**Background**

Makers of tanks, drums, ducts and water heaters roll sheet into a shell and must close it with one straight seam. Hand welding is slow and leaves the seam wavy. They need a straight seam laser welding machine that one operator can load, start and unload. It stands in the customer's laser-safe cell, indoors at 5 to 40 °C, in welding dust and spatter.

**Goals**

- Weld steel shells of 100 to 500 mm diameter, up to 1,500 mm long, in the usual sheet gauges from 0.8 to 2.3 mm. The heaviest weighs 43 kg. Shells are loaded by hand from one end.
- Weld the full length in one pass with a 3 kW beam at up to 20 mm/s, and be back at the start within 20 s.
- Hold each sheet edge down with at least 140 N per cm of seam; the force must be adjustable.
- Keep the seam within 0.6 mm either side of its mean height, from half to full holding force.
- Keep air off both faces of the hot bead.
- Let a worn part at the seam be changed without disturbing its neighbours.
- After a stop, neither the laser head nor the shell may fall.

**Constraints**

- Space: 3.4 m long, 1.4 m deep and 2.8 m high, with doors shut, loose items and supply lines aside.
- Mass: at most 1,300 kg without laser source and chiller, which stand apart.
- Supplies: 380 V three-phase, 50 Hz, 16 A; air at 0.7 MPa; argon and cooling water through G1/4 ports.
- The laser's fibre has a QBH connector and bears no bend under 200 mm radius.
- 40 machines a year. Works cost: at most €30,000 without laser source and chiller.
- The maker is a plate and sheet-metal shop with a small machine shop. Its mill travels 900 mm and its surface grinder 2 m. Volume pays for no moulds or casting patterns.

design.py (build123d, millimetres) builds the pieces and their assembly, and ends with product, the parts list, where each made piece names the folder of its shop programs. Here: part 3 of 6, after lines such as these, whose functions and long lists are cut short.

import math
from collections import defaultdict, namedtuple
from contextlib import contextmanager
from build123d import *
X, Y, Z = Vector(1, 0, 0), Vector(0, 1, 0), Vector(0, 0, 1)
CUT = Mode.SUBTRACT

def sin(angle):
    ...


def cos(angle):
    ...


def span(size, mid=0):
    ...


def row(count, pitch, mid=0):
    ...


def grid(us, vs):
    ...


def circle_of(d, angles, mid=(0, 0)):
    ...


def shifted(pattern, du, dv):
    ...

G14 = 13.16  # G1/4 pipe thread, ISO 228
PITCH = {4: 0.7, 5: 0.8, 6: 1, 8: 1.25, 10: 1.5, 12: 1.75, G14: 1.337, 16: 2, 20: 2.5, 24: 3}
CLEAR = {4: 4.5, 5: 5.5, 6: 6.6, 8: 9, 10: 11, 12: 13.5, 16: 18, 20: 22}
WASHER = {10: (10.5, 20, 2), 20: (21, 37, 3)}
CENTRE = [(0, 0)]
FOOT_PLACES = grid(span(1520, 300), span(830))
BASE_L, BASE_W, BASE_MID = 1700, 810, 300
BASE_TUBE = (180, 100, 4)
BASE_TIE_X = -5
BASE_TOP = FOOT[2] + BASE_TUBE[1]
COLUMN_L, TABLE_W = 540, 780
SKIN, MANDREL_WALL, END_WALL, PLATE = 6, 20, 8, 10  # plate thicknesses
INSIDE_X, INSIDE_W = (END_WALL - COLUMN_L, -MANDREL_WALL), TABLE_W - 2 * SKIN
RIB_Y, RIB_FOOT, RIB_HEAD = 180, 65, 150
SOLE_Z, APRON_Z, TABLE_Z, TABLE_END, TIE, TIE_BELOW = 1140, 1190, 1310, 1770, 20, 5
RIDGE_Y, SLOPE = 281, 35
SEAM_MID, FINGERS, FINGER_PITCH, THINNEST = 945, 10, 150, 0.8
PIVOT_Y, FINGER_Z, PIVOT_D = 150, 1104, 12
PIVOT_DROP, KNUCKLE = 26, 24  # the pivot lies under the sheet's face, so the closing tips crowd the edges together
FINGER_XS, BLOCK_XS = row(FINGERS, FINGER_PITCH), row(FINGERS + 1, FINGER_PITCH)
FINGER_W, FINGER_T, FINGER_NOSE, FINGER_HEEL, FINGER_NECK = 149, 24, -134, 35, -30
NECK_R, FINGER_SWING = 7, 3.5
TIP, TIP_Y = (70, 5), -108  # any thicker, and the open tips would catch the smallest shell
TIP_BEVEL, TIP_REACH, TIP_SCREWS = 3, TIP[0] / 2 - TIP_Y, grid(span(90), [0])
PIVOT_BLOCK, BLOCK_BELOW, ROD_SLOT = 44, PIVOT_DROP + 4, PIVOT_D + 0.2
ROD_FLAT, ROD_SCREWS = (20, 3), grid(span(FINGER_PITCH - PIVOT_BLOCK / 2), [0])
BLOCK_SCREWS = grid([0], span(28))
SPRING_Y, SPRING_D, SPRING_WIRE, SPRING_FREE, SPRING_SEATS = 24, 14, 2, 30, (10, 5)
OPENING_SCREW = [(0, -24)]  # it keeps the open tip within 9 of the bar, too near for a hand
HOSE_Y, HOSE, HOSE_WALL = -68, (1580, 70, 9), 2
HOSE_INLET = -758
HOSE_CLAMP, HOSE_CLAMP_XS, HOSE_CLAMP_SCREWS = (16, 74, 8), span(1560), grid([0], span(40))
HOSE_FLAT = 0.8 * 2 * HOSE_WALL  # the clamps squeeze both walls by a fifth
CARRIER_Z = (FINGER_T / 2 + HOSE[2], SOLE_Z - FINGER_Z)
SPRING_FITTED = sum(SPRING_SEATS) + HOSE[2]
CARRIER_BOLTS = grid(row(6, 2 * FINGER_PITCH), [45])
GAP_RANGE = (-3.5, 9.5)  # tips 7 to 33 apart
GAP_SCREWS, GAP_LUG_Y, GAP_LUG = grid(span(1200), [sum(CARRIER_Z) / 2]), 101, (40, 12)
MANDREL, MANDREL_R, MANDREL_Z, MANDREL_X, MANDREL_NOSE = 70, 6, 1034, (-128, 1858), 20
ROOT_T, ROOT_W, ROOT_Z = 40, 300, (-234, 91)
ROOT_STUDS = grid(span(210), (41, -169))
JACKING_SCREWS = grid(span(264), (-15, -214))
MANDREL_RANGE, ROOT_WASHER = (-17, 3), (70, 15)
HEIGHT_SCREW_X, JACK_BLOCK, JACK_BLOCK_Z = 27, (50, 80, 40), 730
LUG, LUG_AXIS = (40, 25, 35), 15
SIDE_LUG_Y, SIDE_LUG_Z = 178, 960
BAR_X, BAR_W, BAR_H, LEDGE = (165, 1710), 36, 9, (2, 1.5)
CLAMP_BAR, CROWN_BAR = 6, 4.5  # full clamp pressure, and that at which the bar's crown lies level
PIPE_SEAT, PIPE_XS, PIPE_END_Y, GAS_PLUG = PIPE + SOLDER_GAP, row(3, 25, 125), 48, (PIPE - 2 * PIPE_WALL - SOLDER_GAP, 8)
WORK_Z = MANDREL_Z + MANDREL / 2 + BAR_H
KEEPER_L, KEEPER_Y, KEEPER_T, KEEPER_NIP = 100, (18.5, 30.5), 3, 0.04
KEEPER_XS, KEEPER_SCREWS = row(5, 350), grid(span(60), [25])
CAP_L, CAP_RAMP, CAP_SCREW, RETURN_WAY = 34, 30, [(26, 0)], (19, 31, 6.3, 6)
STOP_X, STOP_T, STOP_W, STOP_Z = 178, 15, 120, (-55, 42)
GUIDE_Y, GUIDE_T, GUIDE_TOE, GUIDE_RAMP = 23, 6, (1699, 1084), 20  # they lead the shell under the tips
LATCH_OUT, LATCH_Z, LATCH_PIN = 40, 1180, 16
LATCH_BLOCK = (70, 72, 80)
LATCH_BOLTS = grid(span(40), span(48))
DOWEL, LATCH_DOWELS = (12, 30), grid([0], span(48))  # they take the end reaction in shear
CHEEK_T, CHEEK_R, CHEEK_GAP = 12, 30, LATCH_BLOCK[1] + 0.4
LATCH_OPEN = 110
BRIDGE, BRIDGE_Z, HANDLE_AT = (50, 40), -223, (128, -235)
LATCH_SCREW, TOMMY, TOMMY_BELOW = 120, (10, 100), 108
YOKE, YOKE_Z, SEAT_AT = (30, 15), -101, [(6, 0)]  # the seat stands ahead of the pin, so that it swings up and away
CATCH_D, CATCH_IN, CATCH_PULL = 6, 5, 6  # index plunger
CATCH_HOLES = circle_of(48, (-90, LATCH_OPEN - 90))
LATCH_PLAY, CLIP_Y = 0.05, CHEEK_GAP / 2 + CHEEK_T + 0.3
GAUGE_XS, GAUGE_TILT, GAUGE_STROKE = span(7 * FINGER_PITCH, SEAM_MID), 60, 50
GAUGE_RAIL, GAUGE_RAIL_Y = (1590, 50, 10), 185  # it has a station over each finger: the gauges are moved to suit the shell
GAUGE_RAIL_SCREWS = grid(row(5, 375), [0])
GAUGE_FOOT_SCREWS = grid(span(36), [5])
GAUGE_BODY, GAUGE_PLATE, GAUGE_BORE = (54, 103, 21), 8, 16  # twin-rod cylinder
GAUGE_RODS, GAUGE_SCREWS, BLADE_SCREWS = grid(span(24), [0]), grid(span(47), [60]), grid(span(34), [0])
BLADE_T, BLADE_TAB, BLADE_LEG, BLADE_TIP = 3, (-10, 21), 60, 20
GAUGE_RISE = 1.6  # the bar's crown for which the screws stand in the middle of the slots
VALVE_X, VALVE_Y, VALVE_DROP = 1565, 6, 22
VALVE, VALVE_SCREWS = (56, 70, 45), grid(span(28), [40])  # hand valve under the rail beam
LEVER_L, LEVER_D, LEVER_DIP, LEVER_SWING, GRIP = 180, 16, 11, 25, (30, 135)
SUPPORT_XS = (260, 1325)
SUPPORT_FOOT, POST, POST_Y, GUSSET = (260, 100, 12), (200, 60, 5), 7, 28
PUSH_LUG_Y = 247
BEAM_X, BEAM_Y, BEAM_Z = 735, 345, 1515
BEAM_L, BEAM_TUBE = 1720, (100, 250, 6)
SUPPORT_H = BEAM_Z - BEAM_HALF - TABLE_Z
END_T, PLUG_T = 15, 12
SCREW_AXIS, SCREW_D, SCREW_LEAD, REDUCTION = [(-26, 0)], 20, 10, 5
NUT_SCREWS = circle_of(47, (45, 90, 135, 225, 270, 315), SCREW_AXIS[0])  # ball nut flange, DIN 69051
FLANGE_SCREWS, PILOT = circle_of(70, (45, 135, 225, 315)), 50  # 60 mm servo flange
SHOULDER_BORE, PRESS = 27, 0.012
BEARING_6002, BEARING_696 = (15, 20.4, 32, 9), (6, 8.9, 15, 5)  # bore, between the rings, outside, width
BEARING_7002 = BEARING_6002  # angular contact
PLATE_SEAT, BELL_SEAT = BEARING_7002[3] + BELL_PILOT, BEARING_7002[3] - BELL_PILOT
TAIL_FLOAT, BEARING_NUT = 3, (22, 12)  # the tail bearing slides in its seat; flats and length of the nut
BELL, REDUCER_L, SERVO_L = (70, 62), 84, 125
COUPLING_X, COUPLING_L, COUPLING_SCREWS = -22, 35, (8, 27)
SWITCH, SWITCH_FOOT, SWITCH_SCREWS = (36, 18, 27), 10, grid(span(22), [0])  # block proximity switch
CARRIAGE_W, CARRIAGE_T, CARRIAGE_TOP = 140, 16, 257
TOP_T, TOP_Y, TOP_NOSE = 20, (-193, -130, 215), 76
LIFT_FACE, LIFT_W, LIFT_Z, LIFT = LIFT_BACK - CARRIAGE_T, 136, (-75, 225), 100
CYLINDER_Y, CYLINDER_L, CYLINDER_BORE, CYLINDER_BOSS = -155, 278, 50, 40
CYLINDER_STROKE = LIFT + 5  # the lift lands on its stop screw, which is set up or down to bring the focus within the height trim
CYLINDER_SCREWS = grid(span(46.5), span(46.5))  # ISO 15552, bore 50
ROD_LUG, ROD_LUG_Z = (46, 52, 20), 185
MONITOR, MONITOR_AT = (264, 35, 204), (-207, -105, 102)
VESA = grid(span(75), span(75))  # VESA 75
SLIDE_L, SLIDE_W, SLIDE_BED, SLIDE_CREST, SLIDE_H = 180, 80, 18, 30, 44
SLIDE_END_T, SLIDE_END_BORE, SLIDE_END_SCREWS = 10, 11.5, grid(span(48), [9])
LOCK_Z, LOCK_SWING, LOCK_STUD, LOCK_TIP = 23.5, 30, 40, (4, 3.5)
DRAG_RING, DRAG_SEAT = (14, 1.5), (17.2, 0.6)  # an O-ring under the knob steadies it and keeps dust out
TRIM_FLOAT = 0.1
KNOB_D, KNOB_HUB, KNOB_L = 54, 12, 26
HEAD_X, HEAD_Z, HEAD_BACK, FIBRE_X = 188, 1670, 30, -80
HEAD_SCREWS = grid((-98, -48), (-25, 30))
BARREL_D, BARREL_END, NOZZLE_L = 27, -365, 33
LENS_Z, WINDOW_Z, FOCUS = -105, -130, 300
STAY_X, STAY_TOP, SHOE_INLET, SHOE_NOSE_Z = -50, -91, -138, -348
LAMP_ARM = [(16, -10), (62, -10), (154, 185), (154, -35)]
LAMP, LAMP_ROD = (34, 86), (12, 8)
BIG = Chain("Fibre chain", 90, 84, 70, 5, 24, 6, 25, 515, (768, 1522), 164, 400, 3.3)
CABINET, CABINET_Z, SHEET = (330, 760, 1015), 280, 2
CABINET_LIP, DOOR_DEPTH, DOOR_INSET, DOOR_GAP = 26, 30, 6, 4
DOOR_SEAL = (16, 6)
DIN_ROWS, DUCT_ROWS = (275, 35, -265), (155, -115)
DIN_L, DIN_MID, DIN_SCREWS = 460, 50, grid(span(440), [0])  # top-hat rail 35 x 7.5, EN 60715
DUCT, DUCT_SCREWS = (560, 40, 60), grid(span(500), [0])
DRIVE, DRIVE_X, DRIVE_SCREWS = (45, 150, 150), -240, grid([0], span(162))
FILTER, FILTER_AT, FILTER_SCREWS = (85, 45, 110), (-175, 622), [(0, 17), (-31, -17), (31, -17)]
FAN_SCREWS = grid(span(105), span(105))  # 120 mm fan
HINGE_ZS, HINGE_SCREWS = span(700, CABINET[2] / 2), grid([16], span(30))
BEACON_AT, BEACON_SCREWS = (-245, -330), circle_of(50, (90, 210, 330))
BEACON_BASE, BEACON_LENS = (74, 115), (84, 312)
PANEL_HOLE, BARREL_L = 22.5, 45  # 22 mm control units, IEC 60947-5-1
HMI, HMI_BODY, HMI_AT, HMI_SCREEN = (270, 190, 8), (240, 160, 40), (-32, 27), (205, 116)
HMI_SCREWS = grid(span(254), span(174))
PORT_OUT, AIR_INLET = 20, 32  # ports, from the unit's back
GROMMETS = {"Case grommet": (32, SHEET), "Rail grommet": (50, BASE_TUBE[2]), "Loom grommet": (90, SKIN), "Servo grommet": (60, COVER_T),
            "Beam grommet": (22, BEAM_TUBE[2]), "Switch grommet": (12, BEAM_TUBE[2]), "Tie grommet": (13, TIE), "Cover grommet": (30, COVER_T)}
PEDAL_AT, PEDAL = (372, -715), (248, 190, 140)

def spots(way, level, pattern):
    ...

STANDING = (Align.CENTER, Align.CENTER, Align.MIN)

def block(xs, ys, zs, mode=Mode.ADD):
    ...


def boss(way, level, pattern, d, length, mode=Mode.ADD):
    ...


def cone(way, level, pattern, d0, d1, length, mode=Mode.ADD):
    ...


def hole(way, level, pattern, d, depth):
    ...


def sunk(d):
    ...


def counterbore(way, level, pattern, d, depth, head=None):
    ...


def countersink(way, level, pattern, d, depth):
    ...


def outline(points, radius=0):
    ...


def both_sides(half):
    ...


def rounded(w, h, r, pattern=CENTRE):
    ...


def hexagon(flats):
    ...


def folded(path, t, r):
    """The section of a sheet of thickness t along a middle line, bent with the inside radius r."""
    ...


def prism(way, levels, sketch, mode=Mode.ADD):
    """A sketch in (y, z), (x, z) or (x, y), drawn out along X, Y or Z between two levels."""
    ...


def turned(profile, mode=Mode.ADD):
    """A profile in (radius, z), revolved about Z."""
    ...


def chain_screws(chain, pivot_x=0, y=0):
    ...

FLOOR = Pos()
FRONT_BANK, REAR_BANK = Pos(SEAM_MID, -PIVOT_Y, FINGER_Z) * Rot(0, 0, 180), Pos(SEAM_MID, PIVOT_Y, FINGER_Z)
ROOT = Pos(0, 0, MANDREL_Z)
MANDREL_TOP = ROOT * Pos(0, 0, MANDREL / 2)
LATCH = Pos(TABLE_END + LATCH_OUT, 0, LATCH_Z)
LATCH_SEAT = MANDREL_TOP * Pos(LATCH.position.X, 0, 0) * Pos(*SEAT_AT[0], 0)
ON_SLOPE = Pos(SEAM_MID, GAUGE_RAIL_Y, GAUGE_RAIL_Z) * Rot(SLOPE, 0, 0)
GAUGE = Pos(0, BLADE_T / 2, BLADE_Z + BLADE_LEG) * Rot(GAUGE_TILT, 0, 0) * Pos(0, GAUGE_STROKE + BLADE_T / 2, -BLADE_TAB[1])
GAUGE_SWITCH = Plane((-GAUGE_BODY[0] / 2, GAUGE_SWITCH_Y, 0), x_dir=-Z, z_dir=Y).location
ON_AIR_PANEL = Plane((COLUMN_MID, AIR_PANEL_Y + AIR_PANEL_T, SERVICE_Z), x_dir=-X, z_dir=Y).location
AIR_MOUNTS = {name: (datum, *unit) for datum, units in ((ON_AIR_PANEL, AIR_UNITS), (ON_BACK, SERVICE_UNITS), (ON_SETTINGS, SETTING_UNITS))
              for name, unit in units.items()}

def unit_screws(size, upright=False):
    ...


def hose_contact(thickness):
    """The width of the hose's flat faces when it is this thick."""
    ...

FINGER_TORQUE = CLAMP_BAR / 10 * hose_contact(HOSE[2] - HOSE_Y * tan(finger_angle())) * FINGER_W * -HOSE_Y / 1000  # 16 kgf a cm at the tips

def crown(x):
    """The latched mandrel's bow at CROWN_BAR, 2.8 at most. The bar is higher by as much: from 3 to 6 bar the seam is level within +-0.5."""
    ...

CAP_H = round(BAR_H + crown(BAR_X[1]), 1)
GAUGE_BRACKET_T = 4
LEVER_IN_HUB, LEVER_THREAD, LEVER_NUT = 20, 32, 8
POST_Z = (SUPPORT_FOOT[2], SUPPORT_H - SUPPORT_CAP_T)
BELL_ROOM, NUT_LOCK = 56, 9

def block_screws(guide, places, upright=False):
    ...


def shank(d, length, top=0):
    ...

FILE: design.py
def make_guide_block(guide):
    w, h, play = guide.width / 2 + 0.03, guide.height, 0.03
    with BuildPart() as p:
        block(span(guide.block_l - 20), span(guide.block_w), (4.5, guide.block_h))
        block(span(guide.block_l), span(guide.block_w - 1), (4.5, guide.block_h - 0.5))  # end caps with wipers
        prism(X, span(guide.block_l), outline(both_sides([(w, 0), (w, 0.25 * h), (w - 2.5, 0.4 * h), (w - 2.5, 0.55 * h), (w, 0.7 * h),
                                                          (w, h + play)])), CUT)
        hole(-Z, guide.block_h, block_screws(guide, CENTRE), guide.screw, 8)
    return p.part


COUPLED = (12, 14)  # the screw's stub and the reducer's shaft, each with a flat
FLAT = 1


def make_ball_screw():
    end, thread_end = END_T + BEAM_L, BELL_SEAT + BEARING_NUT[1]
    with BuildPart() as p:
        boss(X, PLATE_SEAT, CENTRE, SCREW_D, end - PLATE_SEAT)
        boss(X, -thread_end, CENTRE, BEARING_6002[0] + PRESS / 2, end + thread_end + BEARING_6002[3])
        boss(-X, 0, CENTRE, COUPLED[0], 38)
        block((-38, COUPLING_X), span(10), (COUPLED[0] / 2 - FLAT, 10), CUT)
    return p.part


def make_ball_nut():
    with BuildPart() as p:
        boss(-X, 0, SCREW_AXIS, 58, 10)
        block((-10, 0), span(44, SCREW_AXIS[0][0]), span(60), Mode.INTERSECT)
        boss(X, 0, SCREW_AXIS, 36, 42)
        hole(X, -10, SCREW_AXIS, SCREW_D + 0.1, 52)
        hole(X, -10, NUT_SCREWS, CLEAR[6], 10)
    return p.part


def make_bearing_nut():
    """A socket reaches it down the motor bell."""
    flats, length = BEARING_NUT
    with BuildPart() as p:
        boss(Z, 0, CENTRE, 20, 3)
        prism(Z, (3, length), hexagon(flats))
        hole(Z, 0, CENTRE, BEARING_7002[0], length)
        prism(Y, (-flats / 2, 2 - flats / 2), Pos(0, NUT_LOCK) * hexagon(2), CUT)  # locking screw
    return p.part


def make_coupling():
    with BuildPart() as p:
        boss(-X, 0, CENTRE, 30, COUPLING_L)
        hole(-X, 0, CENTRE, COUPLED[0], COUPLING_L)
        hole(X, -COUPLING_L, CENTRE, COUPLED[1], COUPLING_L / 2)
        hole(-Z, 15, [(-x, 0) for x in COUPLING_SCREWS], 5, 15)
    return p.part


REDUCER_OUTPUT = [(0, 29), (7, 29), (7, 2), (8.5, 2), (8.5, -15), (22, -15), (22, -40), (0, -40)]
REDUCER_INPUT = [(0, -40.1), (6, -40.1), (6, -54), (14, -54), (14, -78), (0, -78)]
SERVO_ROTOR = [(0, 28), (7, 28), (7, -18), (15, -18), (15, -75), (5, -75), (5, -100), (18, -100), (18, -101), (0, -101)]


def room_for(profile, play=0.04):
    """The hollow in which a turned part runs."""
    with BuildSketch() as sketch:
        add(outline(both_sides(profile[1:-1])))
        offset(amount=play, kind=Kind.INTERSECTION)
        split(bisect_by=Plane.YZ)
    revolve(Plane.XZ * sketch.sketch, Axis.Z, mode=CUT)


def make_reducer_case():
    with BuildPart() as p:
        boss(Z, 0, CENTRE, PILOT - 0.04, 3)
        prism(Z, (-8, 0), rounded(60, 60, 4))
        boss(-Z, 0, CENTRE, 59, REDUCER_L)
        prism(Z, (-REDUCER_L, 28 - REDUCER_L), rounded(60, 60, 4))
        hole(-Z, 0, FLANGE_SCREWS, CLEAR[5], 8)
        hole(Z, -REDUCER_L, FLANGE_SCREWS, 5, 12)
        hole(Z, -REDUCER_L, CENTRE, PILOT, 4)
        hole(Z, -REDUCER_L, CENTRE, 22, 8)
        room_for(REDUCER_OUTPUT[:-2] + [(22, -40.1)] + REDUCER_INPUT[1:])
    return p.part


def make_reducer_output():
    with BuildPart() as p:
        turned(REDUCER_OUTPUT)
        block(span(10), (COUPLED[1] / 2 - FLAT, 10), (13, 29), CUT)
    return p.part


def make_reducer_input():
    with BuildPart() as p:
        turned(REDUCER_INPUT)
        hole(Z, -REDUCER_L, CENTRE, 14, 28)
        block(span(5), (0, 9.2), (-REDUCER_L, 28 - REDUCER_L), CUT)
    return p.part


SERVO_SOCKETS, SOCKET_OUT = (-80, -110), 46  # power and encoder


def make_servo_stator():
    with BuildPart() as p:
        boss(Z, 0, CENTRE, PILOT - 0.04, 3)
        prism(Z, (-SERVO_L, 0), rounded(60, 60, 4))
        prism(Z, (-SERVO_L, -8), rounded(22, 22, 5, grid(span(60), span(60))), CUT)
        hole(-Z, 0, FLANGE_SCREWS, CLEAR[5], 8)
        boss(X, -SOCKET_OUT, grid([0], SERVO_SOCKETS), 18, 16)
        room_for(SERVO_ROTOR)
    return p.part


def make_servo_rotor():
    with BuildPart() as p:
        turned(SERVO_ROTOR)
        block(span(5), (0, 9), (8, 28))  # key 5 x 5, DIN 6885
    return p.part


ROD_DROP, ROD_STANDARD = CARRIAGE_TOP + TOP_T - ROD_LUG_Z - ROD_LUG[2] / 2, 37  # WH, as ordered and of ISO 15552
PISTON_Z, CYLINDER_PORTS = 140, (16, CYLINDER_L - 16)
REED_SWITCHES = [(-12, 31.5, PISTON_Z + 12 - drop) for drop in (LIFT, 0)]


def make_lift_cylinder():
    with BuildPart() as p:
        prism(Z, (0, CYLINDER_L), rounded(63, 63, 12))
        prism(Z, (0, CYLINDER_L), rounded(5, 5, 1, grid(span(24), [-31]) + grid(span(62), span(24))), CUT)  # switch grooves
        prism(Z, (0, 32), rounded(65, 65, 6))
        prism(Z, (CYLINDER_L - 32, CYLINDER_L), rounded(82, 65, 8))
        boss(-Z, 0, CENTRE, CYLINDER_BOSS, 18)
        hole(Z, -18, CENTRE, 20.1, 60)
        hole(Z, PISTON_Z - CYLINDER_STROKE, CENTRE, CYLINDER_BORE, CYLINDER_STROKE + 25)
        hole(Z, PISTON_Z, CENTRE, 16.1, 125)  # the stroke adjuster's tail rod
        hole(Z, 0, CYLINDER_SCREWS, 8, 16)
        hole(-Y, 32.5, grid([0], CYLINDER_PORTS), G14, 10)
    return p.part


def make_lift_piston():
    with BuildPart() as p:
        boss(Z, -ROD_DROP - 32, CENTRE, 16, ROD_DROP + PISTON_Z + 152)
        boss(Z, -ROD_DROP, CENTRE, 20, ROD_DROP + PISTON_Z)
        boss(Z, PISTON_Z, CENTRE, CYLINDER_BORE - 0.1, 25)
    return p.part


def make_reed_switch():
    with BuildPart() as p:
        block(span(8), (0, 7), span(28))
    return p.part


def make_port_valve(length):
    with BuildPart() as p:
        boss(-Z, 0, CENTRE, G14, 8)
        boss(Z, 0, CENTRE, 18, length)
        boss(Z, length, CENTRE, 9, 6)
        boss(X, 0, [(0, 11)], 13, 24)
    return p.part


REGULATOR_L = 30


def make_lift_regulator():
    with BuildPart() as p:
        boss(-Z, 0, CENTRE, G14, 8)
        prism(Z, (0, REGULATOR_L), hexagon(22))
        boss(-Y, 0, [(0, REGULATOR_L / 2)], 12, 28)
        hole(-Z, REGULATOR_L, CENTRE, G14, 10)
    return p.part


def make_trim_screw():
    with BuildPart() as p:
        boss(X, TRIM_FLOAT - SLIDE_L / 2, CENTRE, 8, SLIDE_L - TRIM_FLOAT)
        boss(X, -SLIDE_L / 2 - BEARING_696[3], CENTRE, BEARING_696[0] + PRESS / 2, SLIDE_L + BEARING_696[3] + SLIDE_END_T + KNOB_L)
        block(span(8, KNOB_X + KNOB_HUB / 2), (2.5, 4), span(6), CUT)
    return p.part


KNOB_X = SLIDE_L / 2 + SLIDE_END_T - DRAG_SEAT[1] + 0.8 * DRAG_RING[1]  # the knob squeezes the ring by a fifth


def make_trim_nut():
    with BuildPart() as p:
        boss(-X, 0, CENTRE, 15, 7.5)
        boss(X, 0, CENTRE, 17.5, 16)
        hole(X, -8, CENTRE, 8.1, 24)
    return p.part


def make_clamp_lever():
    with BuildPart() as p:
        boss(Z, 0, CENTRE, *LOCK_TIP)
        boss(Z, LOCK_TIP[1], CENTRE, 6, LOCK_STUD)
        cone(Z, LOCK_STUD, CENTRE, 14, 17, 32)
        prism(Y, span(9), outline(shifted([(0, 18), (58, 30), (58, 37), (0, 31)], 0, LOCK_STUD), 2.5))
    return p.part


def make_gauge_cylinder():
    w, length, t = GAUGE_BODY
    with BuildPart() as p:
        block(span(w), (GAUGE_PLATE, GAUGE_PLATE + length), span(t))
        hole(Y, GAUGE_PLATE, GAUGE_RODS, 8.1, 30)
        hole(Y, GAUGE_PLATE + 25, GAUGE_RODS, GAUGE_BORE, GAUGE_STROKE + 12)
        hole(Z, -t / 2, GAUGE_SCREWS, CLEAR[4], t)
    return p.part


def make_gauge_slide():
    with BuildPart() as p:
        block(span(GAUGE_BODY[0]), (0, GAUGE_PLATE), span(GAUGE_BODY[2] - 1))
        boss(Y, GAUGE_PLATE, GAUGE_RODS, 8, GAUGE_STROKE + 30)
        boss(Y, GAUGE_PLATE + GAUGE_STROKE + 25, GAUGE_RODS, GAUGE_BORE - 0.1, 12)
        hole(Y, 0, BLADE_SCREWS, 4, GAUGE_PLATE)
    return p.part


VALVE_HUB = (14, -15)


def stop_track(radius, start, sweep):
    with BuildSketch() as sketch:
        SlotArc(Edge.make_circle(radius, start_angle=start, end_angle=start + sweep), 3.05)
    return sketch.sketch


def make_hand_valve():
    with BuildPart() as p:
        prism(Z, (VALVE_DROP - VALVE[2], VALVE_DROP), rounded(*VALVE[:2], 6, [(0, VALVE[1] / 2)]))
        hole(Y, 0, CENTRE, 12.1, 20)
        hole(Y, 19.95, CENTRE, 24.1, 6.1)
        prism(Y, (0, 5), stop_track(11, -LEVER_DIP, LEVER_SWING), CUT)
        hole(-Z, VALVE_DROP, VALVE_SCREWS, CLEAR[5], VALVE[2])
    return p.part


def make_valve_spindle():
    with BuildPart() as p:
        boss(-Y, -0.05, CENTRE, 38, 30)
        block((VALVE_HUB[0], 20), (-31, 0), span(40), CUT)
        boss(Y, -1, CENTRE, 12, 22)
        boss(Y, 20, CENTRE, 24, 6)
        boss(Y, -1, [(11, 0)], 3, 5)
        hole(-X, VALVE_HUB[0], [(VALVE_HUB[1], 0)], LEVER_D, LEVER_IN_HUB + 4)
    return p.part


def make_lever_grip():
    with BuildPart() as p:
        cone(Z, 0, CENTRE, GRIP[0] - 4, GRIP[0], GRIP[1])
        fillet(p.edges().filter_by(GeomType.CIRCLE), 4)
        hole(Z, 0, CENTRE, LEVER_D, LEVER_THREAD + 4)
    return p.part


def make_proximity_switch():
    with BuildPart() as p:
        prism(Z, (0, SWITCH[2]), rounded(*SWITCH[:2], 2))
        counterbore(-Z, SWITCH[2], SWITCH_SCREWS, 4, SWITCH[2], SWITCH[2] - SWITCH_FOOT)
    return p.part


SEAT_THREAD, SEAT_L = (6.5, 48), 55


def make_latch_switch():
    """A stop bolt with a hardened face."""
    with BuildPart() as p:
        boss(Z, 0, CENTRE, 10, SEAT_L)
        prism(Z, (1.5, SEAT_THREAD[0]), hexagon(17))
        boss(Z, SEAT_THREAD[0], CENTRE, 12, SEAT_THREAD[1] - SEAT_THREAD[0])
    return p.part


PLUNGER_H, PLUNGER_COLLAR = 14, (8, 2)


def make_plunger_body():
    with BuildPart() as p:
        boss(-Z, 0, CENTRE, 10, CHEEK_T - 1)
        prism(Z, (0, PLUNGER_H), hexagon(13))
        hole(-Z, PLUNGER_H, CENTRE, CATCH_D + 0.06, PLUNGER_H + CHEEK_T)
        hole(Z, 1, CENTRE, PLUNGER_COLLAR[0] + 0.1, PLUNGER_COLLAR[1] + CATCH_PULL)
    return p.part


def make_plunger_pin():
    reach = (CHEEK_GAP - LATCH_BLOCK[1]) / 2 + CHEEK_T + CATCH_IN
    with BuildPart() as p:
        shank(CATCH_D, reach, PLUNGER_H + 1)
        boss(Z, 1, CENTRE, *PLUNGER_COLLAR)
        turned(shifted([(0, 0), (6, 0), (6, 8), (10.5, 12), (10.5, 16), (8, 18), (0, 18)], 0, PLUNGER_H + 1))
    return p.part


HOSE_STEM = -11

def make_clamp_hose():
    length, w, t = HOSE
    full = HOSE_CLAMP_XS[1] - HOSE_CLAMP[0] / 2 - 2
    with BuildPart() as p:
        prism(X, (-full, full), rounded(w, t, t / 2, [(0, -t / 2)]))
        for end in (-1, 1):
            prism(X, (end * full, end * length / 2), rounded(hose_contact(HOSE_FLAT) + HOSE_FLAT, HOSE_FLAT, HOSE_FLAT / 2, [(0, -HOSE_FLAT / 2)]))
        block((HOSE_INLET - 10, HOSE_INLET + 5), span(10), (HOSE_STEM - t - 5, -t))
        prism(X, span(2 * (full - HOSE_WALL)), rounded(w - 2 * HOSE_WALL, t - 2 * HOSE_WALL, t / 2 - HOSE_WALL, [(0, -t / 2)]), CUT)
        hole(Z, HOSE_STEM - t - 2.5, [(HOSE_INLET, 0)], 5, 8 - HOSE_STEM)
        hole(-X, HOSE_INLET, [(0, HOSE_STEM - t)], 4, 10)
        hole(-Z, 0, [s for x in HOSE_CLAMP_XS for s in shifted(HOSE_CLAMP_SCREWS, x, 0)], CLEAR[5], HOSE_FLAT)
    return p.part


# Bought units: head

CAMERA_SEAT, CAMERA, COLLIMATOR_Z = (-5, 140), (42, 66), (50, 250)


def make_laser_head():
    with BuildPart() as p:
        prism(Y, span(2 * HEAD_BACK), rounded(149, 98, 5, [(-48.5, 1)]))  # mirror housing
        prism(Z, (STAY_TOP, 0), rounded(66, 54, 6, [(-77, 0)]))  # wobble motor
        block((-60, -38), span(30), (STAY_TOP, 0))
        prism(Z, (-152, -56), rounded(58, 56, 8, [(-3, 0)]))  # focusing lens and window drawers
        boss(-Z, 0, CENTRE, 44, 60)
        cone(-Z, -152, CENTRE, 44, BARREL_D, 12)
        boss(-Z, 0, CENTRE, BARREL_D, -BARREL_END)
        boss(Z, 0, [(CAMERA_SEAT[0], 0)], 50, CAMERA_SEAT[1])
        boss(Z, 100, [(CAMERA_SEAT[0], 0)], 56, 22)  # camera's focusing ring
        for z in (LENS_Z, WINDOW_Z):
            block(span(42, -3), (-32, 0), span(16, z))
            boss(-Y, -32, [(-3, z)], 9, 6)
        prism(Y, (-HEAD_BACK - 2, 0), rounded(50, 32, 3, [(FIBRE_X, 0)]))  # mirror covers
        prism(Y, (-HEAD_BACK - 2, 0), rounded(42, 66, 5, [(-4, 0)]))
        hole(Z, BARREL_END, CENTRE, 16, 200)
        hole(X, 0, [(0, SHOE_NOSE_Z)], 6, BARREL_D)  # shielding gas
        hole(-Z, CAMERA_SEAT[1], [(CAMERA_SEAT[0], 0)], 25.4, 30)  # C mount
        hole(-Y, HEAD_BACK, HEAD_SCREWS, 6, 12)
        hole(Z, STAY_TOP, [(STAY_X, 0)], 8, 14)
        hole(-X, 26, [(0, LAMP_ARM[0][1])], 8, 12)
    return p.part


def make_collimator():
    with BuildPart() as p:
        turned([(0, 0), (26, 0), (26, 25), (22, 28), (22, 110), (25, 112), (25, 140), (19, 143), (19, 185), (14, 200), (0, 200)])  # QBH socket on top
    return p.part


def make_camera():
    with BuildPart() as p:
        boss(Y, -28, [(0, CAMERA[0])], CAMERA[1], 56)
        fillet(p.edges().filter_by(GeomType.CIRCLE), 10)
        boss(Z, 0, CENTRE, 34, 20)
        boss(-Z, 0, CENTRE, 25.4, 5)
    return p.part


def make_seam_lamp():
    r, length = LAMP[0] / 2, LAMP[1]
    with BuildPart() as p:
        turned([(0, 0), (9, 0), (r, 14), (r, length - 30), (r - 6, length), (0, length)])
        hole(Z, 0, CENTRE, 8, 12)
    return p.part


MONITOR_PICTURE = (220, 164)


def make_monitor():
    with BuildPart() as p:
        prism(Y, (-MONITOR[1], 0), rounded(MONITOR[0], MONITOR[2], 5))
        chamfer(p.faces().sort_by(Axis.Y)[-1].edges(), 4)
        block(span(MONITOR_PICTURE[0]), (-MONITOR[1], 3 - MONITOR[1]), span(MONITOR_PICTURE[1], 4), CUT)
        boss(-Y, -MONITOR[1], grid(row(5, 16, 70), [-90]), 7, 1)
        hole(-Y, 0, VESA, 4, 9)
    return p.part


def make_screen(size):
    with BuildPart() as p:
        Box(*size, 1, align=STANDING)
    return p.part


# Bought units: cable chains

def chain_cheeks(chain, x0, x1, pivot_x, outer):
    """A pair of side plates from x0 to x1, with a round end on the pivot."""
    r, far = chain.height / 2, chain.width / 2 - (0 if outer else chain.cheek)
    for side in (-1, 1):
        near = side * (far - chain.cheek)
        block((x0, x1), (near, side * far), (-r, r))
        boss(Y * side, near, [(pivot_x, 0)], 2 * r, chain.cheek)


def chain_eye(chain, x, outer):
    """Room for the neighbour's round end, and the pivot."""
    between, d = chain.width - 2 * chain.cheek, chain.height + 0.6
    if outer:
        hole(Y, -between / 2 - 0.1, [(x, 0)], d, between + 0.2)
        hole(Y, -chain.width / 2, [(x, 0)], chain.pivot + 0.2, chain.width)
        return
    for side in (-1, 1):
        hole(Y * side, side * (between / 2 - 0.1), [(x, 0)], d, chain.cheek + 1)
        boss(-Y * side, side * chain.width / 2, [(x, 0)], chain.pivot, 2 * chain.cheek, CUT if chain is BIG else Mode.ADD)


def make_chain_link(chain):
    pitch, r = chain.pitch, chain.height / 2
    with BuildPart() as p:
        chain_cheeks(chain, 0, pitch - 0.62 * r, 0, True)
        chain_cheeks(chain, 0.62 * r, pitch, pitch, False)
        for z in (-r, r - chain.cheek):
            block(span(0.42 * pitch, pitch / 2), span(chain.width), (z, z + chain.cheek))
        chain_eye(chain, 0, True)
        chain_eye(chain, pitch, False)
    return p.part


def make_chain_end(chain, outer):
    """The bracket lies toward -X of its pivot: outer cheeks at the moving end, inner ones at the fixed."""
    back, r = -0.86 * chain.pitch, chain.height / 2
    with BuildPart() as p:
        chain_cheeks(chain, back, 0, 0, outer)
        if outer:
            block((back, -r - 2), span(chain.width), (3 * chain.cheek - r, r), CUT)
        block((back, -0.4 * chain.pitch), span(chain.width), (-r, chain.cheek - r))
        chain_eye(chain, 0, outer)
        hole(Z, -r, chain_screws(chain), CLEAR[chain.screw], chain.cheek)
    return p.part


def make_chain_pin():
    with BuildPart() as p:
        boss(-Z, 1, CENTRE, BIG.pivot, 2 * BIG.cheek + 1)
    return p.part


# Bought units: controls

def make_din_rail():
    with BuildPart() as p:
        prism(X, span(DIN_L), outline(both_sides([(13.5, 0), (13.5, 6.5), (17.5, 6.5), (17.5, 7.5), (12.5, 7.5), (12.5, 1)])))
        hole(Z, 0, DIN_SCREWS, CLEAR[4], 1)
    return p.part


# Row, places along it, width, height and depth, terminals a side
DIN_UNITS = {
    "Main breaker": (0, [240], (54, 82, 72), 3),
    "Control breaker": (0, [180], (36, 82, 72), 2),
    "Contactor": (0, [120], (45, 78, 92), 4),
    "Power supply": (0, [0], (63, 125, 120), 6),
    "Safety relay": (0, [-100], (22.5, 100, 118), 3),
    "PLC": (1, [180], (150, 90, 88), 20),
    "Analogue module": (1, [80], (45, 90, 88), 6),
    "Relay": (1, [0, -20, -40, -60], (16, 80, 70), 2),
    "Wobble driver": (1, [-140], (50, 100, 90), 6),
    "Terminal strip": (2, [40], (390, 50, 48), 39),
}


def make_din_unit(name):
    _, _, (w, h, d), terminals = DIN_UNITS[name]
    with BuildPart() as p:
        prism(X, span(w), outline(both_sides([(17.55, 7.5), (17.55, 6.45), (17, 6.45), (17.55, 4), (h / 2, 4), (h / 2, 0.75 * d),
                                              (0.28 * h, 0.75 * d), (0.28 * h, d)])))
        hole(-Z, 0.75 * d, grid(row(terminals, w / terminals), span(0.78 * h)), 5, 4)
    return p.part


DUCT_PITCH, WIRE_HEIGHT = 20, 26


def make_wire_duct():
    length, w, h = DUCT
    with BuildPart() as p:
        block(span(length), span(w), (0, h))
        block(span(length), span(w - 3), (2, h), CUT)
        with Locations(*((x, 0, 12) for x in row(length // DUCT_PITCH - 1, DUCT_PITCH))):
            Box(8, w, h, align=STANDING, mode=CUT)
        hole(Z, 0, DUCT_SCREWS, CLEAR[4], 2)
    return p.part


DRIVE_PLUGS, DRIVE_FACE = grid([DRIVE_X + 6], row(3, 40, DIN_ROWS[1])), DRIVE[2] + 12  # motor, encoder, supply


def make_servo_drive():
    w, h, d = DRIVE
    with BuildPart() as p:
        block(span(w), span(h + 24), (0, 4))
        block(span(w), span(h), (0, d))
        with Locations(*((-w / 2, 0, z) for z in row(9, 10, 60))):
            Box(20, h, 6, mode=CUT)  # heat sink
        for x, y in shifted(DRIVE_PLUGS, -DRIVE_X, -DIN_ROWS[1]):
            block(span(16, x), span(30, y), (d, DRIVE_FACE))
        hole(Z, 0, DRIVE_SCREWS, CLEAR[4], 4)
    return p.part


def make_line_filter():
    with BuildPart() as p:
        prism(Y, (0, FILTER[1]), rounded(*FILTER[::2], 4))
        hole(Y, 0, FILTER_SCREWS, 5, 10)
    return p.part


def make_fan():
    with BuildPart() as p:
        prism(Z, (0, 25), rounded(120, 120, 6))
        hole(Z, 0, CENTRE, 114, 25)
        boss(Z, 0, CENTRE, 42, 24)
        with PolarLocations(38, 4, 45):
            Box(42, 5, 3, align=STANDING)
        with Locations((0, 0, 14)), PolarLocations(36, 7):
            Box(36, 24, 1.5, rotation=(40, 0, 0))
        hole(Z, 0, FAN_SCREWS, 4, 25)
    return p.part


def sockets(size):
    return row(size[3], 12)


def make_connector_box(size, screw):
    w, h, d, ways = size
    with BuildPart() as p:
        block(span(w + 30), span(24), (0, 4))
        prism(Z, (0, d), rounded(w, h, 3))
        hole(Z, 0, unit_screws(size), CLEAR[screw], 4)
        if ways:
            hole(-Z, d, grid(sockets(size), [0]), 10.5, 0.5)
    return p.part


def panel_barrel():
    boss(-Z, 0, CENTRE, 22, 12)
    boss(-Z, 0, CENTRE, 19, BARREL_L)


def make_laser_socket():
    with BuildPart() as p:
        boss(Z, 0, CENTRE, 28, 18)
        hole(-Z, 18, CENTRE, 22, 12)
        block((9, 12), span(3), (0, 18))  # key
        panel_barrel()
    return p.part


def make_button(d, height):
    with BuildPart() as p:
        boss(Z, height - 9, CENTRE, d, 9)
        fillet(p.edges().group_by(Axis.Z)[-1], min(d / 8, 7))
        boss(Z, 0, CENTRE, 30, 4)
        boss(Z, 0, CENTRE, 24, height - 4)
        panel_barrel()
    return p.part


def make_selector(d):
    with BuildPart() as p:
        boss(Z, 0, CENTRE, d, 10)
        prism(Z, (10, 26), rounded(d / 4, d, d / 10))
        panel_barrel()
    return p.part


def make_touch_panel():
    with BuildPart() as p:
        prism(Z, (0, HMI[2]), rounded(*HMI[:2], 4))
        block(span(HMI_BODY[0]), span(HMI_BODY[1]), (-HMI_BODY[2], 0))
        block(span(HMI_SCREEN[0]), span(HMI_SCREEN[1]), (HMI[2] - 3, HMI[2]), CUT)
        hole(Z, 0, HMI_SCREWS, 4, 6.5)
    return p.part


def make_beacon_base():
    with BuildPart() as p:
        boss(Z, 0, CENTRE, *BEACON_BASE)
        boss(-Z, BEACON_BASE[1], CENTRE, BEACON_LENS[0] - 4, 26)
        hole(Z, 0, BEACON_SCREWS, 4, 10)
        boss(-Y, 0, [(0, 30)], 8, BEACON_BASE[0] / 2 + 2)  # the housing's screw
        prism(Y, span(4, -BEACON_BASE[0] / 2 - 2), Pos(0, 30) * hexagon(3), CUT)
    return p.part


def make_beacon_lens():
    d, height = BEACON_LENS
    with BuildPart() as p:
        boss(Z, 0, CENTRE, d, height)
        fillet(p.edges().group_by(Axis.Z)[-1], 8)
        for z in row(4, height / 5, height / 2):
            turned([(d / 2 - 2, z - 1.5), (d / 2 + 1, z - 1.5), (d / 2 + 1, z + 1.5), (d / 2 - 2, z + 1.5)], CUT)
    return p.part


MAINS_D, PEDAL_CORD_D = 12, 9


def make_gland(cord):
    with BuildPart() as p:
        boss(-Z, 0, CENTRE, 22, 10)
        prism(Z, (0, 5), hexagon(27))
        cone(Z, 5, CENTRE, 26, 21, 20)
        hole(Z, -10, CENTRE, 14, 25)
        hole(Z, 15, CENTRE, cord, 10)
    return p.part


def make_grommet(name):
    r, wall = GROMMETS[name][0] / 2, GROMMETS[name][1]
    with BuildPart() as p:
        turned([(r - 3.5, -wall - 3), (r, -wall - 3), (r + 0.7, -wall), (r, -wall), (r, 0), (r + 4, 0), (r + 2, 4), (r - 3.5, 4)])
    return p.part


EARTH_LUG = (22, 6)


def make_earth_lug():
    with BuildPart() as p:
        prism(Z, (0, 12), hexagon(8))
        prism(Z, span(1, EARTH_LUG[1]), rounded(EARTH_LUG[0] + 6, 12, 6, [(3 - EARTH_LUG[0] / 2, 0)]))
        hole(Z, 0, CENTRE, 5, 12)
    return p.part


HINGE_LEAF = 26
DOOR_OPEN = 180 + 2 * math.degrees(math.atan2(2, HINGE_LEAF))


def make_hinge_fixed():
    with BuildPart() as p:
        block((1, HINGE_LEAF), (-6, -2), span(50))
        boss(Z, -25, CENTRE, 11, 50)
        block((-7, 13), (-7, 7), span(16.2), CUT)
        boss(Z, -25, CENTRE, 6, 50)
        countersink(-Y, -2, HINGE_SCREWS, 4, 4)
    return p.part


def make_hinge_moving():
    with BuildPart() as p:
        block((-HINGE_LEAF, -7), (-6 - DOOR_INSET, -2), span(50))
        block((-8, 0), (-5, -2), span(16))
        boss(Z, -8, CENTRE, 11, 16)
        hole(Z, -8, CENTRE, 6.1, 16)
        countersink(-Y, -2, [(-x, z) for x, z in HINGE_SCREWS], 4, 4 + DOOR_INSET)
    return p.part


CAM_AT = DOOR_DEPTH + DOOR_GAP + SHEET


def make_lock_body():
    with BuildPart() as p:
        prism(Z, (0, 8), rounded(32, 130, 10))
        boss(-Z, 0, CENTRE, 22, CAM_AT - 0.1)
        hole(Z, -CAM_AT, CENTRE, 14.1, CAM_AT + 8)
        prism(Z, (4, 8), stop_track(11, 0, 90), CUT)
    return p.part


def make_lock_spindle():
    with BuildPart() as p:
        boss(Z, 8.05, CENTRE, 28, 12)
        hole(Z, 12, CENTRE, 14, 9)
        boss(Z, 12, CENTRE, 5, 7)  # for a 5 mm double-bit key, DIN 43668
        block(span(2), span(10), (12, 19))
        boss(Z, 5, [(11, 0)], 3, 4)
        boss(Z, -CAM_AT, CENTRE, 14, CAM_AT + 9)
        block(span(9), span(9), (-CAM_AT - 2.5, -CAM_AT))
        hole(Z, -CAM_AT - 2.5, CENTRE, 6, 14)
    return p.part


def make_lock_cam():
    with BuildPart() as p:
        prism(Z, (-3, 0), rounded(53, 20, 6, [(16.5, 0)]))
        for side in (-1, 1):
            prism(X, (15, 45), outline([(side * 4, 0), (side * 10, -2), (side * 10, 0)]), CUT)  # ramps that draw the door in
        block(span(9), span(9), (-2.5, 0), CUT)
        hole(-Z, 0, CENTRE, CLEAR[6], 3)
    return p.part


def make_door_seal():
    (wide, thick), across, high = DOOR_SEAL, CABINET[1] - CABINET_LIP, CABINET[2] - CABINET_LIP
    with BuildPart() as p:
        block((-thick, 0), span(across + wide), span(high + wide))
        block((-thick, 0), span(across - wide), span(high - wide), CUT)
    return p.part


FLOW_TUBES = row(3, 24)  # nozzle, shoe, backing bar


def make_air_unit(name):
    w, h, d = size = AIR_MOUNTS[name][2]
    with BuildPart() as p:
        block(span(w + 30), span(24), (0, 4))
        prism(Z, (0, d), rounded(w, h, 3))
        hole(Z, 0, unit_screws(size), CLEAR[5], 4)
        if "regulator" in name:
            boss(Y, h / 2, [(0, d / 2)], 0.7 * w, 38)  # knob
            boss(Z, d, CENTRE, 40, 24)  # gauge
        if name == "Filter regulator":
            cone(-Y, -h / 2, [(0, d / 2)], 44, 34, 85)
            hole(-X, w / 2, [(0, AIR_INLET)], G14, 10)
        if name == "Valve manifold":
            for x in row(4, 26):
                block(span(22, x), span(h + 40), (d, d + 34))
        if name in ("Gas valve", "Dump valve"):
            boss(Z, d, CENTRE, 28, 40)  # coil
        if name == "Flowmeter":
            boss(Y, 28 - h / 2, grid(FLOW_TUBES, [d]), 14, h - 36)
            boss(Z, d, grid(FLOW_TUBES, [14 - h / 2]), 16, 20)  # needle valves
    return p.part


def make_pedal_base():
    w, length, h = PEDAL
    with BuildPart() as p:
        prism(Z, (0, 8), rounded(w, length, 14))
        for xs in (span(4, x) for x in span(w - 4)):
            prism(X, xs, outline([(16 - length / 2, 0), (length / 2 - 14, 0), (length / 2 - 14, h - 4), (30 - length / 2, h - 4)]))
        block(span(w), (length / 2 - 50, length / 2 - 14), (0, 70))
        block(span(6), (20 - length / 2, length / 2 - 20), (0, 30))
        boss(Z, 0, grid(span(w / 2 + 6), [0]), 30, 20)
    return p.part


def make_pedal_hood():
    w, length, h = PEDAL
    with BuildPart() as p:
        prism(X, span(w), folded([(22 - length / 2, h - 2), (length / 2 - 6, h - 2), (length / 2 - 6, 8)], 4, 5))
    return p.part


def make_treadle():
    with BuildPart() as p:
        prism(X, span(88), outline([(-78, 26), (-20, 20), (42, 20), (42, 34), (-78, 50)], 3))
    return p.part


def make_mains_plug():
    with BuildPart() as p:
        turned([(0, 0), (13, 0), (30, 45), (30, 95), (26, 95), (26, 132), (0, 132)])  # IEC 60309, 16 A
        hole(-Z, 132, CENTRE, 47, 34)
        boss(Z, 95, circle_of(26.5, range(0, 360, 72)), 5, 30)
    return p.part


# Assembly. Copies are placed in the order in which the fitter puts them in.

places, bodies, joins, order = defaultdict(list), defaultdict(list, frame=[]), [], [[]]
joints, stops, couples, loops, springs, drives = [], [], [], [], [], []
STANDARDS = {"Cap screw": "ISO4762", "Button screw": "ISO7380", "Sunk screw": "ISO10642", "Set screw": "ISO4026", "Bolt": "ISO4017", "Stud": "ROD",
             "Clinch stud": "STUD"}
ALONG_X = Plane((0, 0, 0), x_dir=Y, z_dir=X).location


def heading(datum, way):
    return (datum * Pos(way)).position - datum.position


def point(datum, *xyz):
    return (datum * Pos(*xyz)).position


def new(name, where, body="frame"):
    """Names for new copies of a piece at one place or several."""
    first = len(places[name])
    places[name] += [where] if isinstance(where, Location) else where
    copies = [f"{name}-{k + 1}" for k in range(first, len(places[name]))]
    bodies[body] += copies
    return copies


def put(copies, side=None, travel=80, **more):
    order[-1].append({"put": list(copies), **({"from": side, "travel": travel} if side else {}), **more})
    return copies


def fit(name, where, side=None, travel=80, body="frame", **more):
    return put(new(name, where, body), side, travel, **more)


def join(kind, copies, *others):
    joins.extend([a, b, kind] for a in copies for group in others for b in group)
    return copies


def weld(name, where, side, *to, travel=80, body="frame"):
    """MAG fillet welds; TIG on the sheet cases. Mitres and outside corners are welded all along and dressed round before painting."""
    return join("weld", fit(name, where, side, travel, body), *to)


def stand(name, datum, way, level, pattern, body="frame", travel=40, then=()):
    """Pieces whose +Z points along way, and which come from that side; "then" is the rest of their way out."""
    where, side = [datum * s for s in spots(way, level, pattern)], heading(datum, way)
    return fit(name, where, body=body, path=[side * travel, *then]) if then else fit(name, where, side, travel, body)


def screw(kind, d, length, datum, way, level, pattern, body="frame", deep=0, then=()):
    """Screws driven along way, their heads seated at level. Set screws, and all that ride on the carriage or the fingers, get thread lock."""
    return stand(f"{kind} M{d}x{length}", datum, -way, level + sum(way) * deep, pattern, body, length + deep + 3, then)


@contextmanager
def aside(name, side=None, travel=80, **more):
    order.append([])
    yield
    steps = order.pop()
    order[-1].append({"group": name, "steps": steps})
    put([f"@{name}"], side, travel, **more)


def joint(name, kind, on, at, axis, limits=None, **more):
    """A joint, named as the body that it moves."""
    joints.append({"name": name, "type": kind, "on": on, "moves": name, "at": at, "axis": axis, **({"range": limits} if limits else {}), **more})


def stop(name, values, *between):
    stops.extend({"joint": name, "at": value, "between": [copies[0] for copies in between]} for value in values)


def bearing(size, place, side, travel, fixed, turning):
    outer, inner = new(f"Bearing {size} outer", place, fixed), new(f"Bearing {size} inner", place, turning)
    put(outer + inner, side, travel)
    return outer, inner


def grommets(name, datum, way, level, pattern, wall):
    join("snap", stand(name, datum, way, level, pattern), wall)


def clinch(d, datum, way, level, pattern, sheet, body="frame"):
    join("press", stand(f"Clinch nut M{d}", datum, way, level, pattern, body, 20), sheet)


def earth(datum, way, level, pattern, sheet, turn=90, body="frame"):
    """Earth studs in a sheet, whose face is masked bare under the lug."""
    join("press", fit("Clinch stud M5x16", [datum * spot for spot in spots(way, level - sum(way) * SHEET, pattern)], heading(datum, -way), 20, body),
         sheet)
    fit("Earth lug", [datum * spot * Rot(0, 0, turn) for spot in spots(way, level, pattern)], heading(datum, way), 40, body)


def build_frame():
    middle, half_w, half_l = Pos(BASE_MID, 0, BASE_TOP - BASE_TUBE[1] / 2), (BASE_W - BASE_TUBE[0]) / 2, (BASE_L - BASE_TUBE[0]) / 2
    rear = fit("Base rear rail", middle * Pos(0, half_w, 0))
    tie = weld("Base tie", middle * Pos(BASE_TIE_X - BASE_MID, 0, 0) * Rot(0, 0, 90), -Y, rear)
    left, right = (weld("Base end", middle * Rot(0, 0, turn) * Pos(0, half_l, 0), Z, rear, travel=120) for turn in (90, -90))
    front = weld("Base front rail", middle * Rot(0, 0, 180) * Pos(0, half_w, 0), -Y, left, right, tie, travel=200)
    for x, y in FOOT_PLACES:
        weld("Foot", Pos(x, y, 0) * Rot(0, 0, 180 * (y < 0)), Y if y > 0 else -Y, rear if y > 0 else front, travel=150)

    wall = weld("Mandrel wall", FLOOR, Z, tie, front, rear)
    weld("Column rib", [Pos(INSIDE_X[1], y, BASE_TOP) for y in span(2 * RIB_Y)], -X, wall, tie)
    end = weld("End wall", Pos(-COLUMN_L, 0, 0), Z, left)
    top = weld("Column top", Pos(0, 0, SOLE_Z), Z, wall, end, travel=200)
    weld("Air panel", ON_AIR_PANEL, Y, wall, end, travel=200)
    sides = {-1: weld("Column front", Pos(0, -TABLE_W / 2, 0), -Y, wall, end, top, front),
             1: weld("Column back", Pos(0, INSIDE_W / 2, 0), Y, wall, end, top, rear)}
    weld("Jack block", Pos(0, 0, JACK_BLOCK_Z), X, wall)
    weld("Push lug", [Pos(0, y, SIDE_LUG_Z) * Rot(0, 90, 0) for y in span(2 * SIDE_LUG_Y)], X, wall)

    beams = []
    for side, name, bank in ((-1, "Front", FRONT_BANK), (1, "Rear", REAR_BANK)):
        sole = weld(f"{name} sole", FLOOR, Z, wall, end, top, travel=200)
        weld("Gap lug", [bank * Pos(x, GAP_LUG_Y, z) for x, z in GAP_SCREWS], -Z, sole)
        skirt = weld("Skirt", Pos(0, side * (TABLE_W - SKIN) / 2, SOLE_Z), Y * side, sides[side])
        skin = weld(f"{name} skin", FLOOR, Z, sole, skirt, end, travel=200)
        beams += sole + skin
    end_tie = weld("End tie", Pos(TABLE_END, 0, 0), X, beams)
    weld("Entry guide", [Pos(0, y, 0) for y in span(2 * GUIDE_Y)], -Z, end_tie)

    for x in SUPPORT_XS:
        datum = Pos(x, BEAM_Y, TABLE_Z)
        foot = weld("Support foot", Pos(x, (TABLE_W - SUPPORT_FOOT[1]) / 2, TABLE_Z), Z, skin)
        post = weld("Support post", datum * Pos(0, POST_Y, 0), Z, foot)
        weld("Support gusset", [datum * Pos(0, POST_Y - 12, POST_Z[0]) * Rot(0, 0, turn) * Pos(POST[0] / 2, 0, 0) for turn in (0, 180)], Z, foot,
             post)
        cap = weld("Support cap", datum * Pos(0, 0, SUPPORT_H), Z, post)
        weld("Support knee", Pos(x, TABLE_W / 2, TABLE_Z + POST_Z[1]), Y, skin, cap, travel=230)
        weld("Push lug", datum * Pos(0, PUSH_LUG_Y, SUPPORT_H), Z, cap)


END_REACTION = 18000  # at full pressure


def build_bank(name, bank):
    carrier, out = f"{name} gap", heading(bank, Y)
    with aside(f"{name} bank", path=[-Z * 3, out * 20, -Z * 4, X * TABLE_END]):
        plate = fit("Carrier", bank, body=carrier)
        hose = fit("Clamp hose", Pos(point(bank, 0, HOSE_Y, CARRIER_Z[0])), -Z, body=carrier)
        for x in HOSE_CLAMP_XS:
            clamp = bank * Pos(x, HOSE_Y, CARRIER_Z[0] - HOSE_FLAT)
            fit("Hose clamp", clamp, -Z, body=carrier)
            screw("Cap screw", 5, 20, clamp, Z, -HOSE_CLAMP[2], HOSE_CLAMP_SCREWS, carrier)
        fit("Pivot block", [bank * Pos(x, 0, 0) for x in BLOCK_XS], -Z, body=carrier)
        screw("Cap screw", 6, 55, bank, Z, -BLOCK_BELOW, [s for x in BLOCK_XS for s in shifted(BLOCK_SCREWS, x, 0)], carrier, sunk(6))
        seats = [bank * Pos(x, SPRING_Y, FINGER_T / 2 - SPRING_SEATS[0]) for x in FINGER_XS]
        coils = fit("Finger spring", seats, -Z, body=carrier)
        for k, (x, coil, seat) in enumerate(zip(FINGER_XS, coils, seats)):
            body, datum = f"{name} finger {k + 1}", bank * Pos(x, 0, 0)
            tip, pivot = datum * Pos(0, TIP_Y, -FINGER_T / 2), datum * Pos(0, 0, -PIVOT_DROP)
            with aside(body, -Z):
                finger, = fit("Finger", datum, body=body)
                fit("Gauge tip" if bank is REAR_BANK else "Finger tip", tip, -Z, body=body)
                screw("Sunk screw", 5, 20, tip, Z, -TIP[1], TIP_SCREWS, body)
                opening = screw("Set screw", 8, 30, datum, Z, CARRIER_Z[0] - 30, OPENING_SCREW, body)
                fit("Pivot rod", pivot, X, FINGER_W, carrier)
            screw("Cap screw", 6, 20, pivot, Z, ROD_FLAT[1] - PIVOT_D / 2, ROD_SCREWS, carrier)
            # The finger turns on the rod, and the hose only swells over it
            joint(body, "hinge", carrier, pivot.position, heading(bank, X), (0, FINGER_SWING), flexes=hose[0])
            stop(body, [0], opening, plate)
            springs.append({"copy": coil, "from": [body, seat.position], "to": [carrier, point(seat, 0, 0, SPRING_FITTED)]})
            drives.append({"joint": body, "by": [hose[0], finger], "rated": round(FINGER_TORQUE * 5 / CLAMP_BAR), "peak": round(FINGER_TORQUE),
                           "speed": 4})
    stand("Washer M10", bank, -Z, CARRIER_Z[0], CARRIER_BOLTS)
    bolts = screw("Cap screw", 10, 30, bank, Z, CARRIER_Z[0] - WASHER[10][2], CARRIER_BOLTS)
    joint(carrier, "slide", "frame", point(bank, 0, CARRIER_BOLTS[0][1], CARRIER_Z[1]), out, GAP_RANGE, holds_by=[bolts[0], plate[0]])
    stop(carrier, GAP_RANGE, plate, bolts)
    for k, (x, z) in enumerate(GAP_SCREWS):
        body = f"{name} gap screw {k + 1}"
        nut = fit("Lock nut M8", bank * spots(-Y, GAP_LUG_Y - GAP_LUG[1] / 2 - 0.1, [(x, z)])[0], -Z, body=body)
        bolt = screw("Bolt", 8, 55, bank, -Y, GAP_LUG_Y + GAP_LUG[1] / 2, [(x, z)], body)
        joint(body, "hinge", "frame", point(bank, x, GAP_LUG_Y, z), out)
        couples.append({"follows": body, "drive": carrier, "ratio": -360 / PITCH[8], "between": bolt + plate})


HEIGHT_SCREW_L = 100
JAM_TURNS = (MANDREL_Z + ROOT_Z[0] - HEIGHT_SCREW_L + 12 - JACK_BLOCK_Z) * 360 / PITCH[24]


def build_mandrel():
    body = "mandrel"
    studs = screw("Stud", 20, 100, ROOT, -X, 100 - MANDREL_WALL, ROOT_STUDS)
    jam = stand("Thin nut M24", FLOOR, -Z, JACK_BLOCK_Z, [(HEIGHT_SCREW_X, 0)], "jam nut")
    jack = screw("Bolt", 24, HEIGHT_SCREW_L, ROOT, Z, ROOT_Z[0] - HEIGHT_SCREW_L, [(HEIGHT_SCREW_X, 0)], "height screw")
    with aside("mandrel", path=[(90 - MANDREL_X[0], 0, 0), (0, 0, -400), (0, -600, 0)]):
        arm = fit("Mandrel", ROOT, body=body)
        collar = weld("Root collar", ROOT, -Z, arm, body=body)
        cap = weld("Root cap", ROOT, Z, arm, collar, body=body)
        plate = weld("Root plate", ROOT, -X, collar, cap, travel=200, body=body)
        with aside("backing bar", Z):
            pipes = MANDREL_TOP * Pos(0, 0, PIPE_SEAT / 2) * Rot(-90, 0, 0)
            bar = fit("Backing bar", MANDREL_TOP, body=body)
            bar += join("solder", fit("Nose bar", MANDREL_TOP, X, body=body), bar)
            water, gas = (join("solder", fit(name, pipes, -Z, body=body), bar) for name in ("Water pipe", "Gas pipe"))
            join("solder", stand("Gas plug", pipes, X, BAR_X[1], CENTRE, body, GAS_PLUG[1] + 1, [Z * 30]), gas)
            for x, pipe in zip(PIPE_XS, (water, gas, water)):
                join("solder", stand("Pipe union", pipes, Z, PIPE_END_Y, [(x, 0)], body), pipe)
        fit("Return cap", MANDREL_TOP * Pos(BAR_X[1], 0, 0), Z, body=body)
        screw("Sunk screw", 5, 20, MANDREL_TOP, -Z, CAP_H, shifted(CAP_SCREW, BAR_X[1], 0), body)
        for turn in (0, 180):
            side = MANDREL_TOP * Pos(SEAM_MID, 0, 0) * Rot(0, 0, turn)
            fit("Keeper", [side * Pos(x, 0, 0) for x in KEEPER_XS], Z, body=body)
            screw("Sunk screw", 4, 10, side, -Z, KEEPER_T, [s for x in KEEPER_XS for s in shifted(KEEPER_SCREWS, x, 0)], body)
        fit("Work stop", ROOT * Pos(STOP_X, 0, 0), X, MANDREL_X[1], body)
        screw("Cap screw", 8, 45, ROOT, Z, -MANDREL / 2 - 45, [(STOP_X + STOP_T / 2, 0)], body)
    screw("Set screw", 12, 50, ROOT, -X, 50, JACKING_SCREWS, body)
    for way in (Y, -Y):
        screw("Bolt", 12, 50, FLOOR, way, -way.Y * (ROOT_W / 2 + 50), [(LUG_AXIS, SIDE_LUG_Z)])
    washers = stand("Root washer", ROOT, X, ROOT_T, ROOT_STUDS)
    stand("Nut M20", ROOT, X, ROOT_T + ROOT_WASHER[1], ROOT_STUDS)
    unlatched = LATCH_FREED | {"latch": LATCH_OPEN}
    # The root nuts are slackened first; turned further down, the screw only leaves the plate
    joint("height screw", "screw", "frame", (HEIGHT_SCREW_X, 0, JACK_BLOCK_Z), Z, [360 * v / PITCH[24] for v in MANDREL_RANGE], pitch=PITCH[24],
          after=unlatched | {"jam nut": -720})
    joint("jam nut", "screw", "height screw", (HEIGHT_SCREW_X, 0, JACK_BLOCK_Z), Z, (JAM_TURNS, 0), pitch=PITCH[24])
    stop("jam nut", [0], jam, ["Jack block-1"])
    stop("jam nut", [JAM_TURNS], jam, jack)
    joint(body, "slide", "frame", ROOT.position, Z, MANDREL_RANGE, after=unlatched, holds_by=[washers[0], plate[0]])
    stop(body, MANDREL_RANGE, plate, studs)
    return [{"joint": body, "between": plate + jack, "toward": -1}]


LATCH_SLACK, LATCH_TURNS = (mm * 360 / PITCH[20] for mm in (-12, MANDREL_RANGE[0] - 12))
LATCH_FREED = {"latch screw": LATCH_SLACK, "latch catch": CATCH_PULL}


def build_latch():
    body, under = "latch", Pos(LATCH.position.X, 0, MANDREL_Z - MANDREL / 2)
    # Before painting, the block is aligned and bolted on, and both dowel holes are drilled and reamed from the trough, through tie and block.
    # Taken off again, the block has its holes opened to H7, so that it goes over the dowels
    join("press", stand("Dowel", LATCH, X, -LATCH_OUT - DOWEL[1] / 2, LATCH_DOWELS), ["End tie-1"])
    fit("Latch block", LATCH, X)
    screw("Cap screw", 12, 75, LATCH, -X, LATCH_BLOCK[0] - LATCH_OUT, LATCH_BOLTS, deep=sunk(12))
    with aside("latch", X, 120):
        bridge = fit("Latch bridge", LATCH * Pos(0, 0, BRIDGE_Z), body=body)
        cheek = weld("Latch cheek", LATCH * Pos(0, -(CHEEK_GAP + CHEEK_T) / 2, 0), -Y, bridge, body=body)
        handle = weld("Latch handle", LATCH * Pos(HANDLE_AT[0], 0, HANDLE_AT[1]), Y, cheek, body=body)
        yoke = weld("Latch yoke", LATCH * Pos(*SEAT_AT[0], YOKE_Z), Y, cheek, body=body)
        weld("Catch cheek", LATCH * Pos(0, (CHEEK_GAP + CHEEK_T) / 2, 0), Y, bridge, handle, yoke, body=body)
        fit("Latch switch", LATCH_SEAT, -Z, 50, body)
        stand("Thin nut M12", LATCH, Z, YOKE_Z + YOKE[1], SEAT_AT, body)
    fit("Latch pin", LATCH * Rot(90, 0, 0), -Y, 120)
    screw("Set screw", 8, 30, LATCH, -Z, LATCH_PIN / 2 + 30, CENTRE)
    fit("Clip", [LATCH * spots(way, way.Y * CLIP_Y, CENTRE)[0] * Rot(0, 0, 180) for way in (Y, -Y)], X)
    spindle = fit("Latch screw", under, -Z, body="latch screw")
    join("press", fit("Tommy bar", under * Pos(0, TOMMY[1] / 2, -TOMMY_BELOW) * Rot(90, 0, 0), -Y, body="latch screw"), spindle)
    plunger = LATCH * spots(Y, CHEEK_GAP / 2 + CHEEK_T, CATCH_HOLES)[0]
    catch = put(new("Plunger body", plunger, body) + new("Plunger pin", plunger, "latch catch"), Y, 30)
    joint("latch catch", "slide", body, plunger.position, Y, (0, CATCH_PULL), holds_by=catch)
    stop("latch catch", (0, CATCH_PULL), catch[1:], catch)
    # The plunger springs into the block both shut and open, where the latch lies outside the head's path
    joint(body, "hinge", "frame", LATCH.position, -Y, (0, LATCH_OPEN), after=LATCH_FREED, holds_by=[catch[1], "Latch block-1"])
    stop(body, (0, LATCH_OPEN), cheek, ["End tie-1"])
    joint("latch screw", "screw", body, point(LATCH, 0, 0, BRIDGE_Z), Z, (LATCH_TURNS, 0), pitch=PITCH[20])
    stop("latch screw", [0], spindle, ["Mandrel-1"])


def gauge_setting(x):
    """The shifts of bracket and blade in their slots that raise the blade with the bar's crown and keep it on the seam."""
    slid = (crown(x) - GAUGE_RISE) / cos(GAUGE_TILT - SLOPE)
    return Pos(X * x + heading(ON_SLOPE, Y) * slid * sin(GAUGE_TILT)), Pos(0, 0, slid * cos(SLOPE))

def build_gauges():
    fit("Gauge rail", ON_SLOPE, heading(ON_SLOPE, Z), 200)
    screw("Sunk screw", 6, 16, ON_SLOPE, -Z, GAUGE_RAIL[2], GAUGE_RAIL_SCREWS)
    for k, x in enumerate(GAUGE_XS):
        station, blade = gauge_setting(x)
        body, datum = f"gauge {k + 1}", station * GAUGE
        with aside(body, Z, 300):
            fit("Gauge bracket", station * Pos(0, 0, WORK_Z))
            unit = new("Gauge cylinder", datum) + new("Gauge slide", datum, body)
            put(unit + new("Gauge switch", datum * GAUGE_SWITCH), heading(datum, Z))
            screw("Cap screw", 4, 25, datum, -Z, GAUGE_BODY[2] / 2, GAUGE_SCREWS)
            fit("Gauge blade", datum * blade, heading(datum, -Y), body=body)
            screw("Button screw", 4, 10, datum, Y, -BLADE_T, BLADE_SCREWS, body)
        screw("Button screw", 6, 12, ON_SLOPE, -Z, GAUGE_RAIL[2] + GAUGE_BRACKET_T, shifted(GAUGE_FOOT_SCREWS, x - SEAM_MID, 0))
        joint(body, "slide", "frame", point(datum, 0, GAUGE_PLATE + 12, 0), heading(datum, -Y), (0, GAUGE_STROKE))
        pull = len(GAUGE_RODS) * math.pi / 4 * (GAUGE_BORE ** 2 - 8 ** 2)
        drives.append({"joint": body, "by": unit, "rated": round(0.5 * pull), "peak": round(0.6 * pull), "speed": 100})


TORQUE_LIMIT = 0.93  # of the motor's 1.27 N m; set in the drive, so that the screw bears half of its buckling load at most
SCREW_TORQUE = round(1000 * TORQUE_LIMIT * REDUCTION * 0.95, -2)
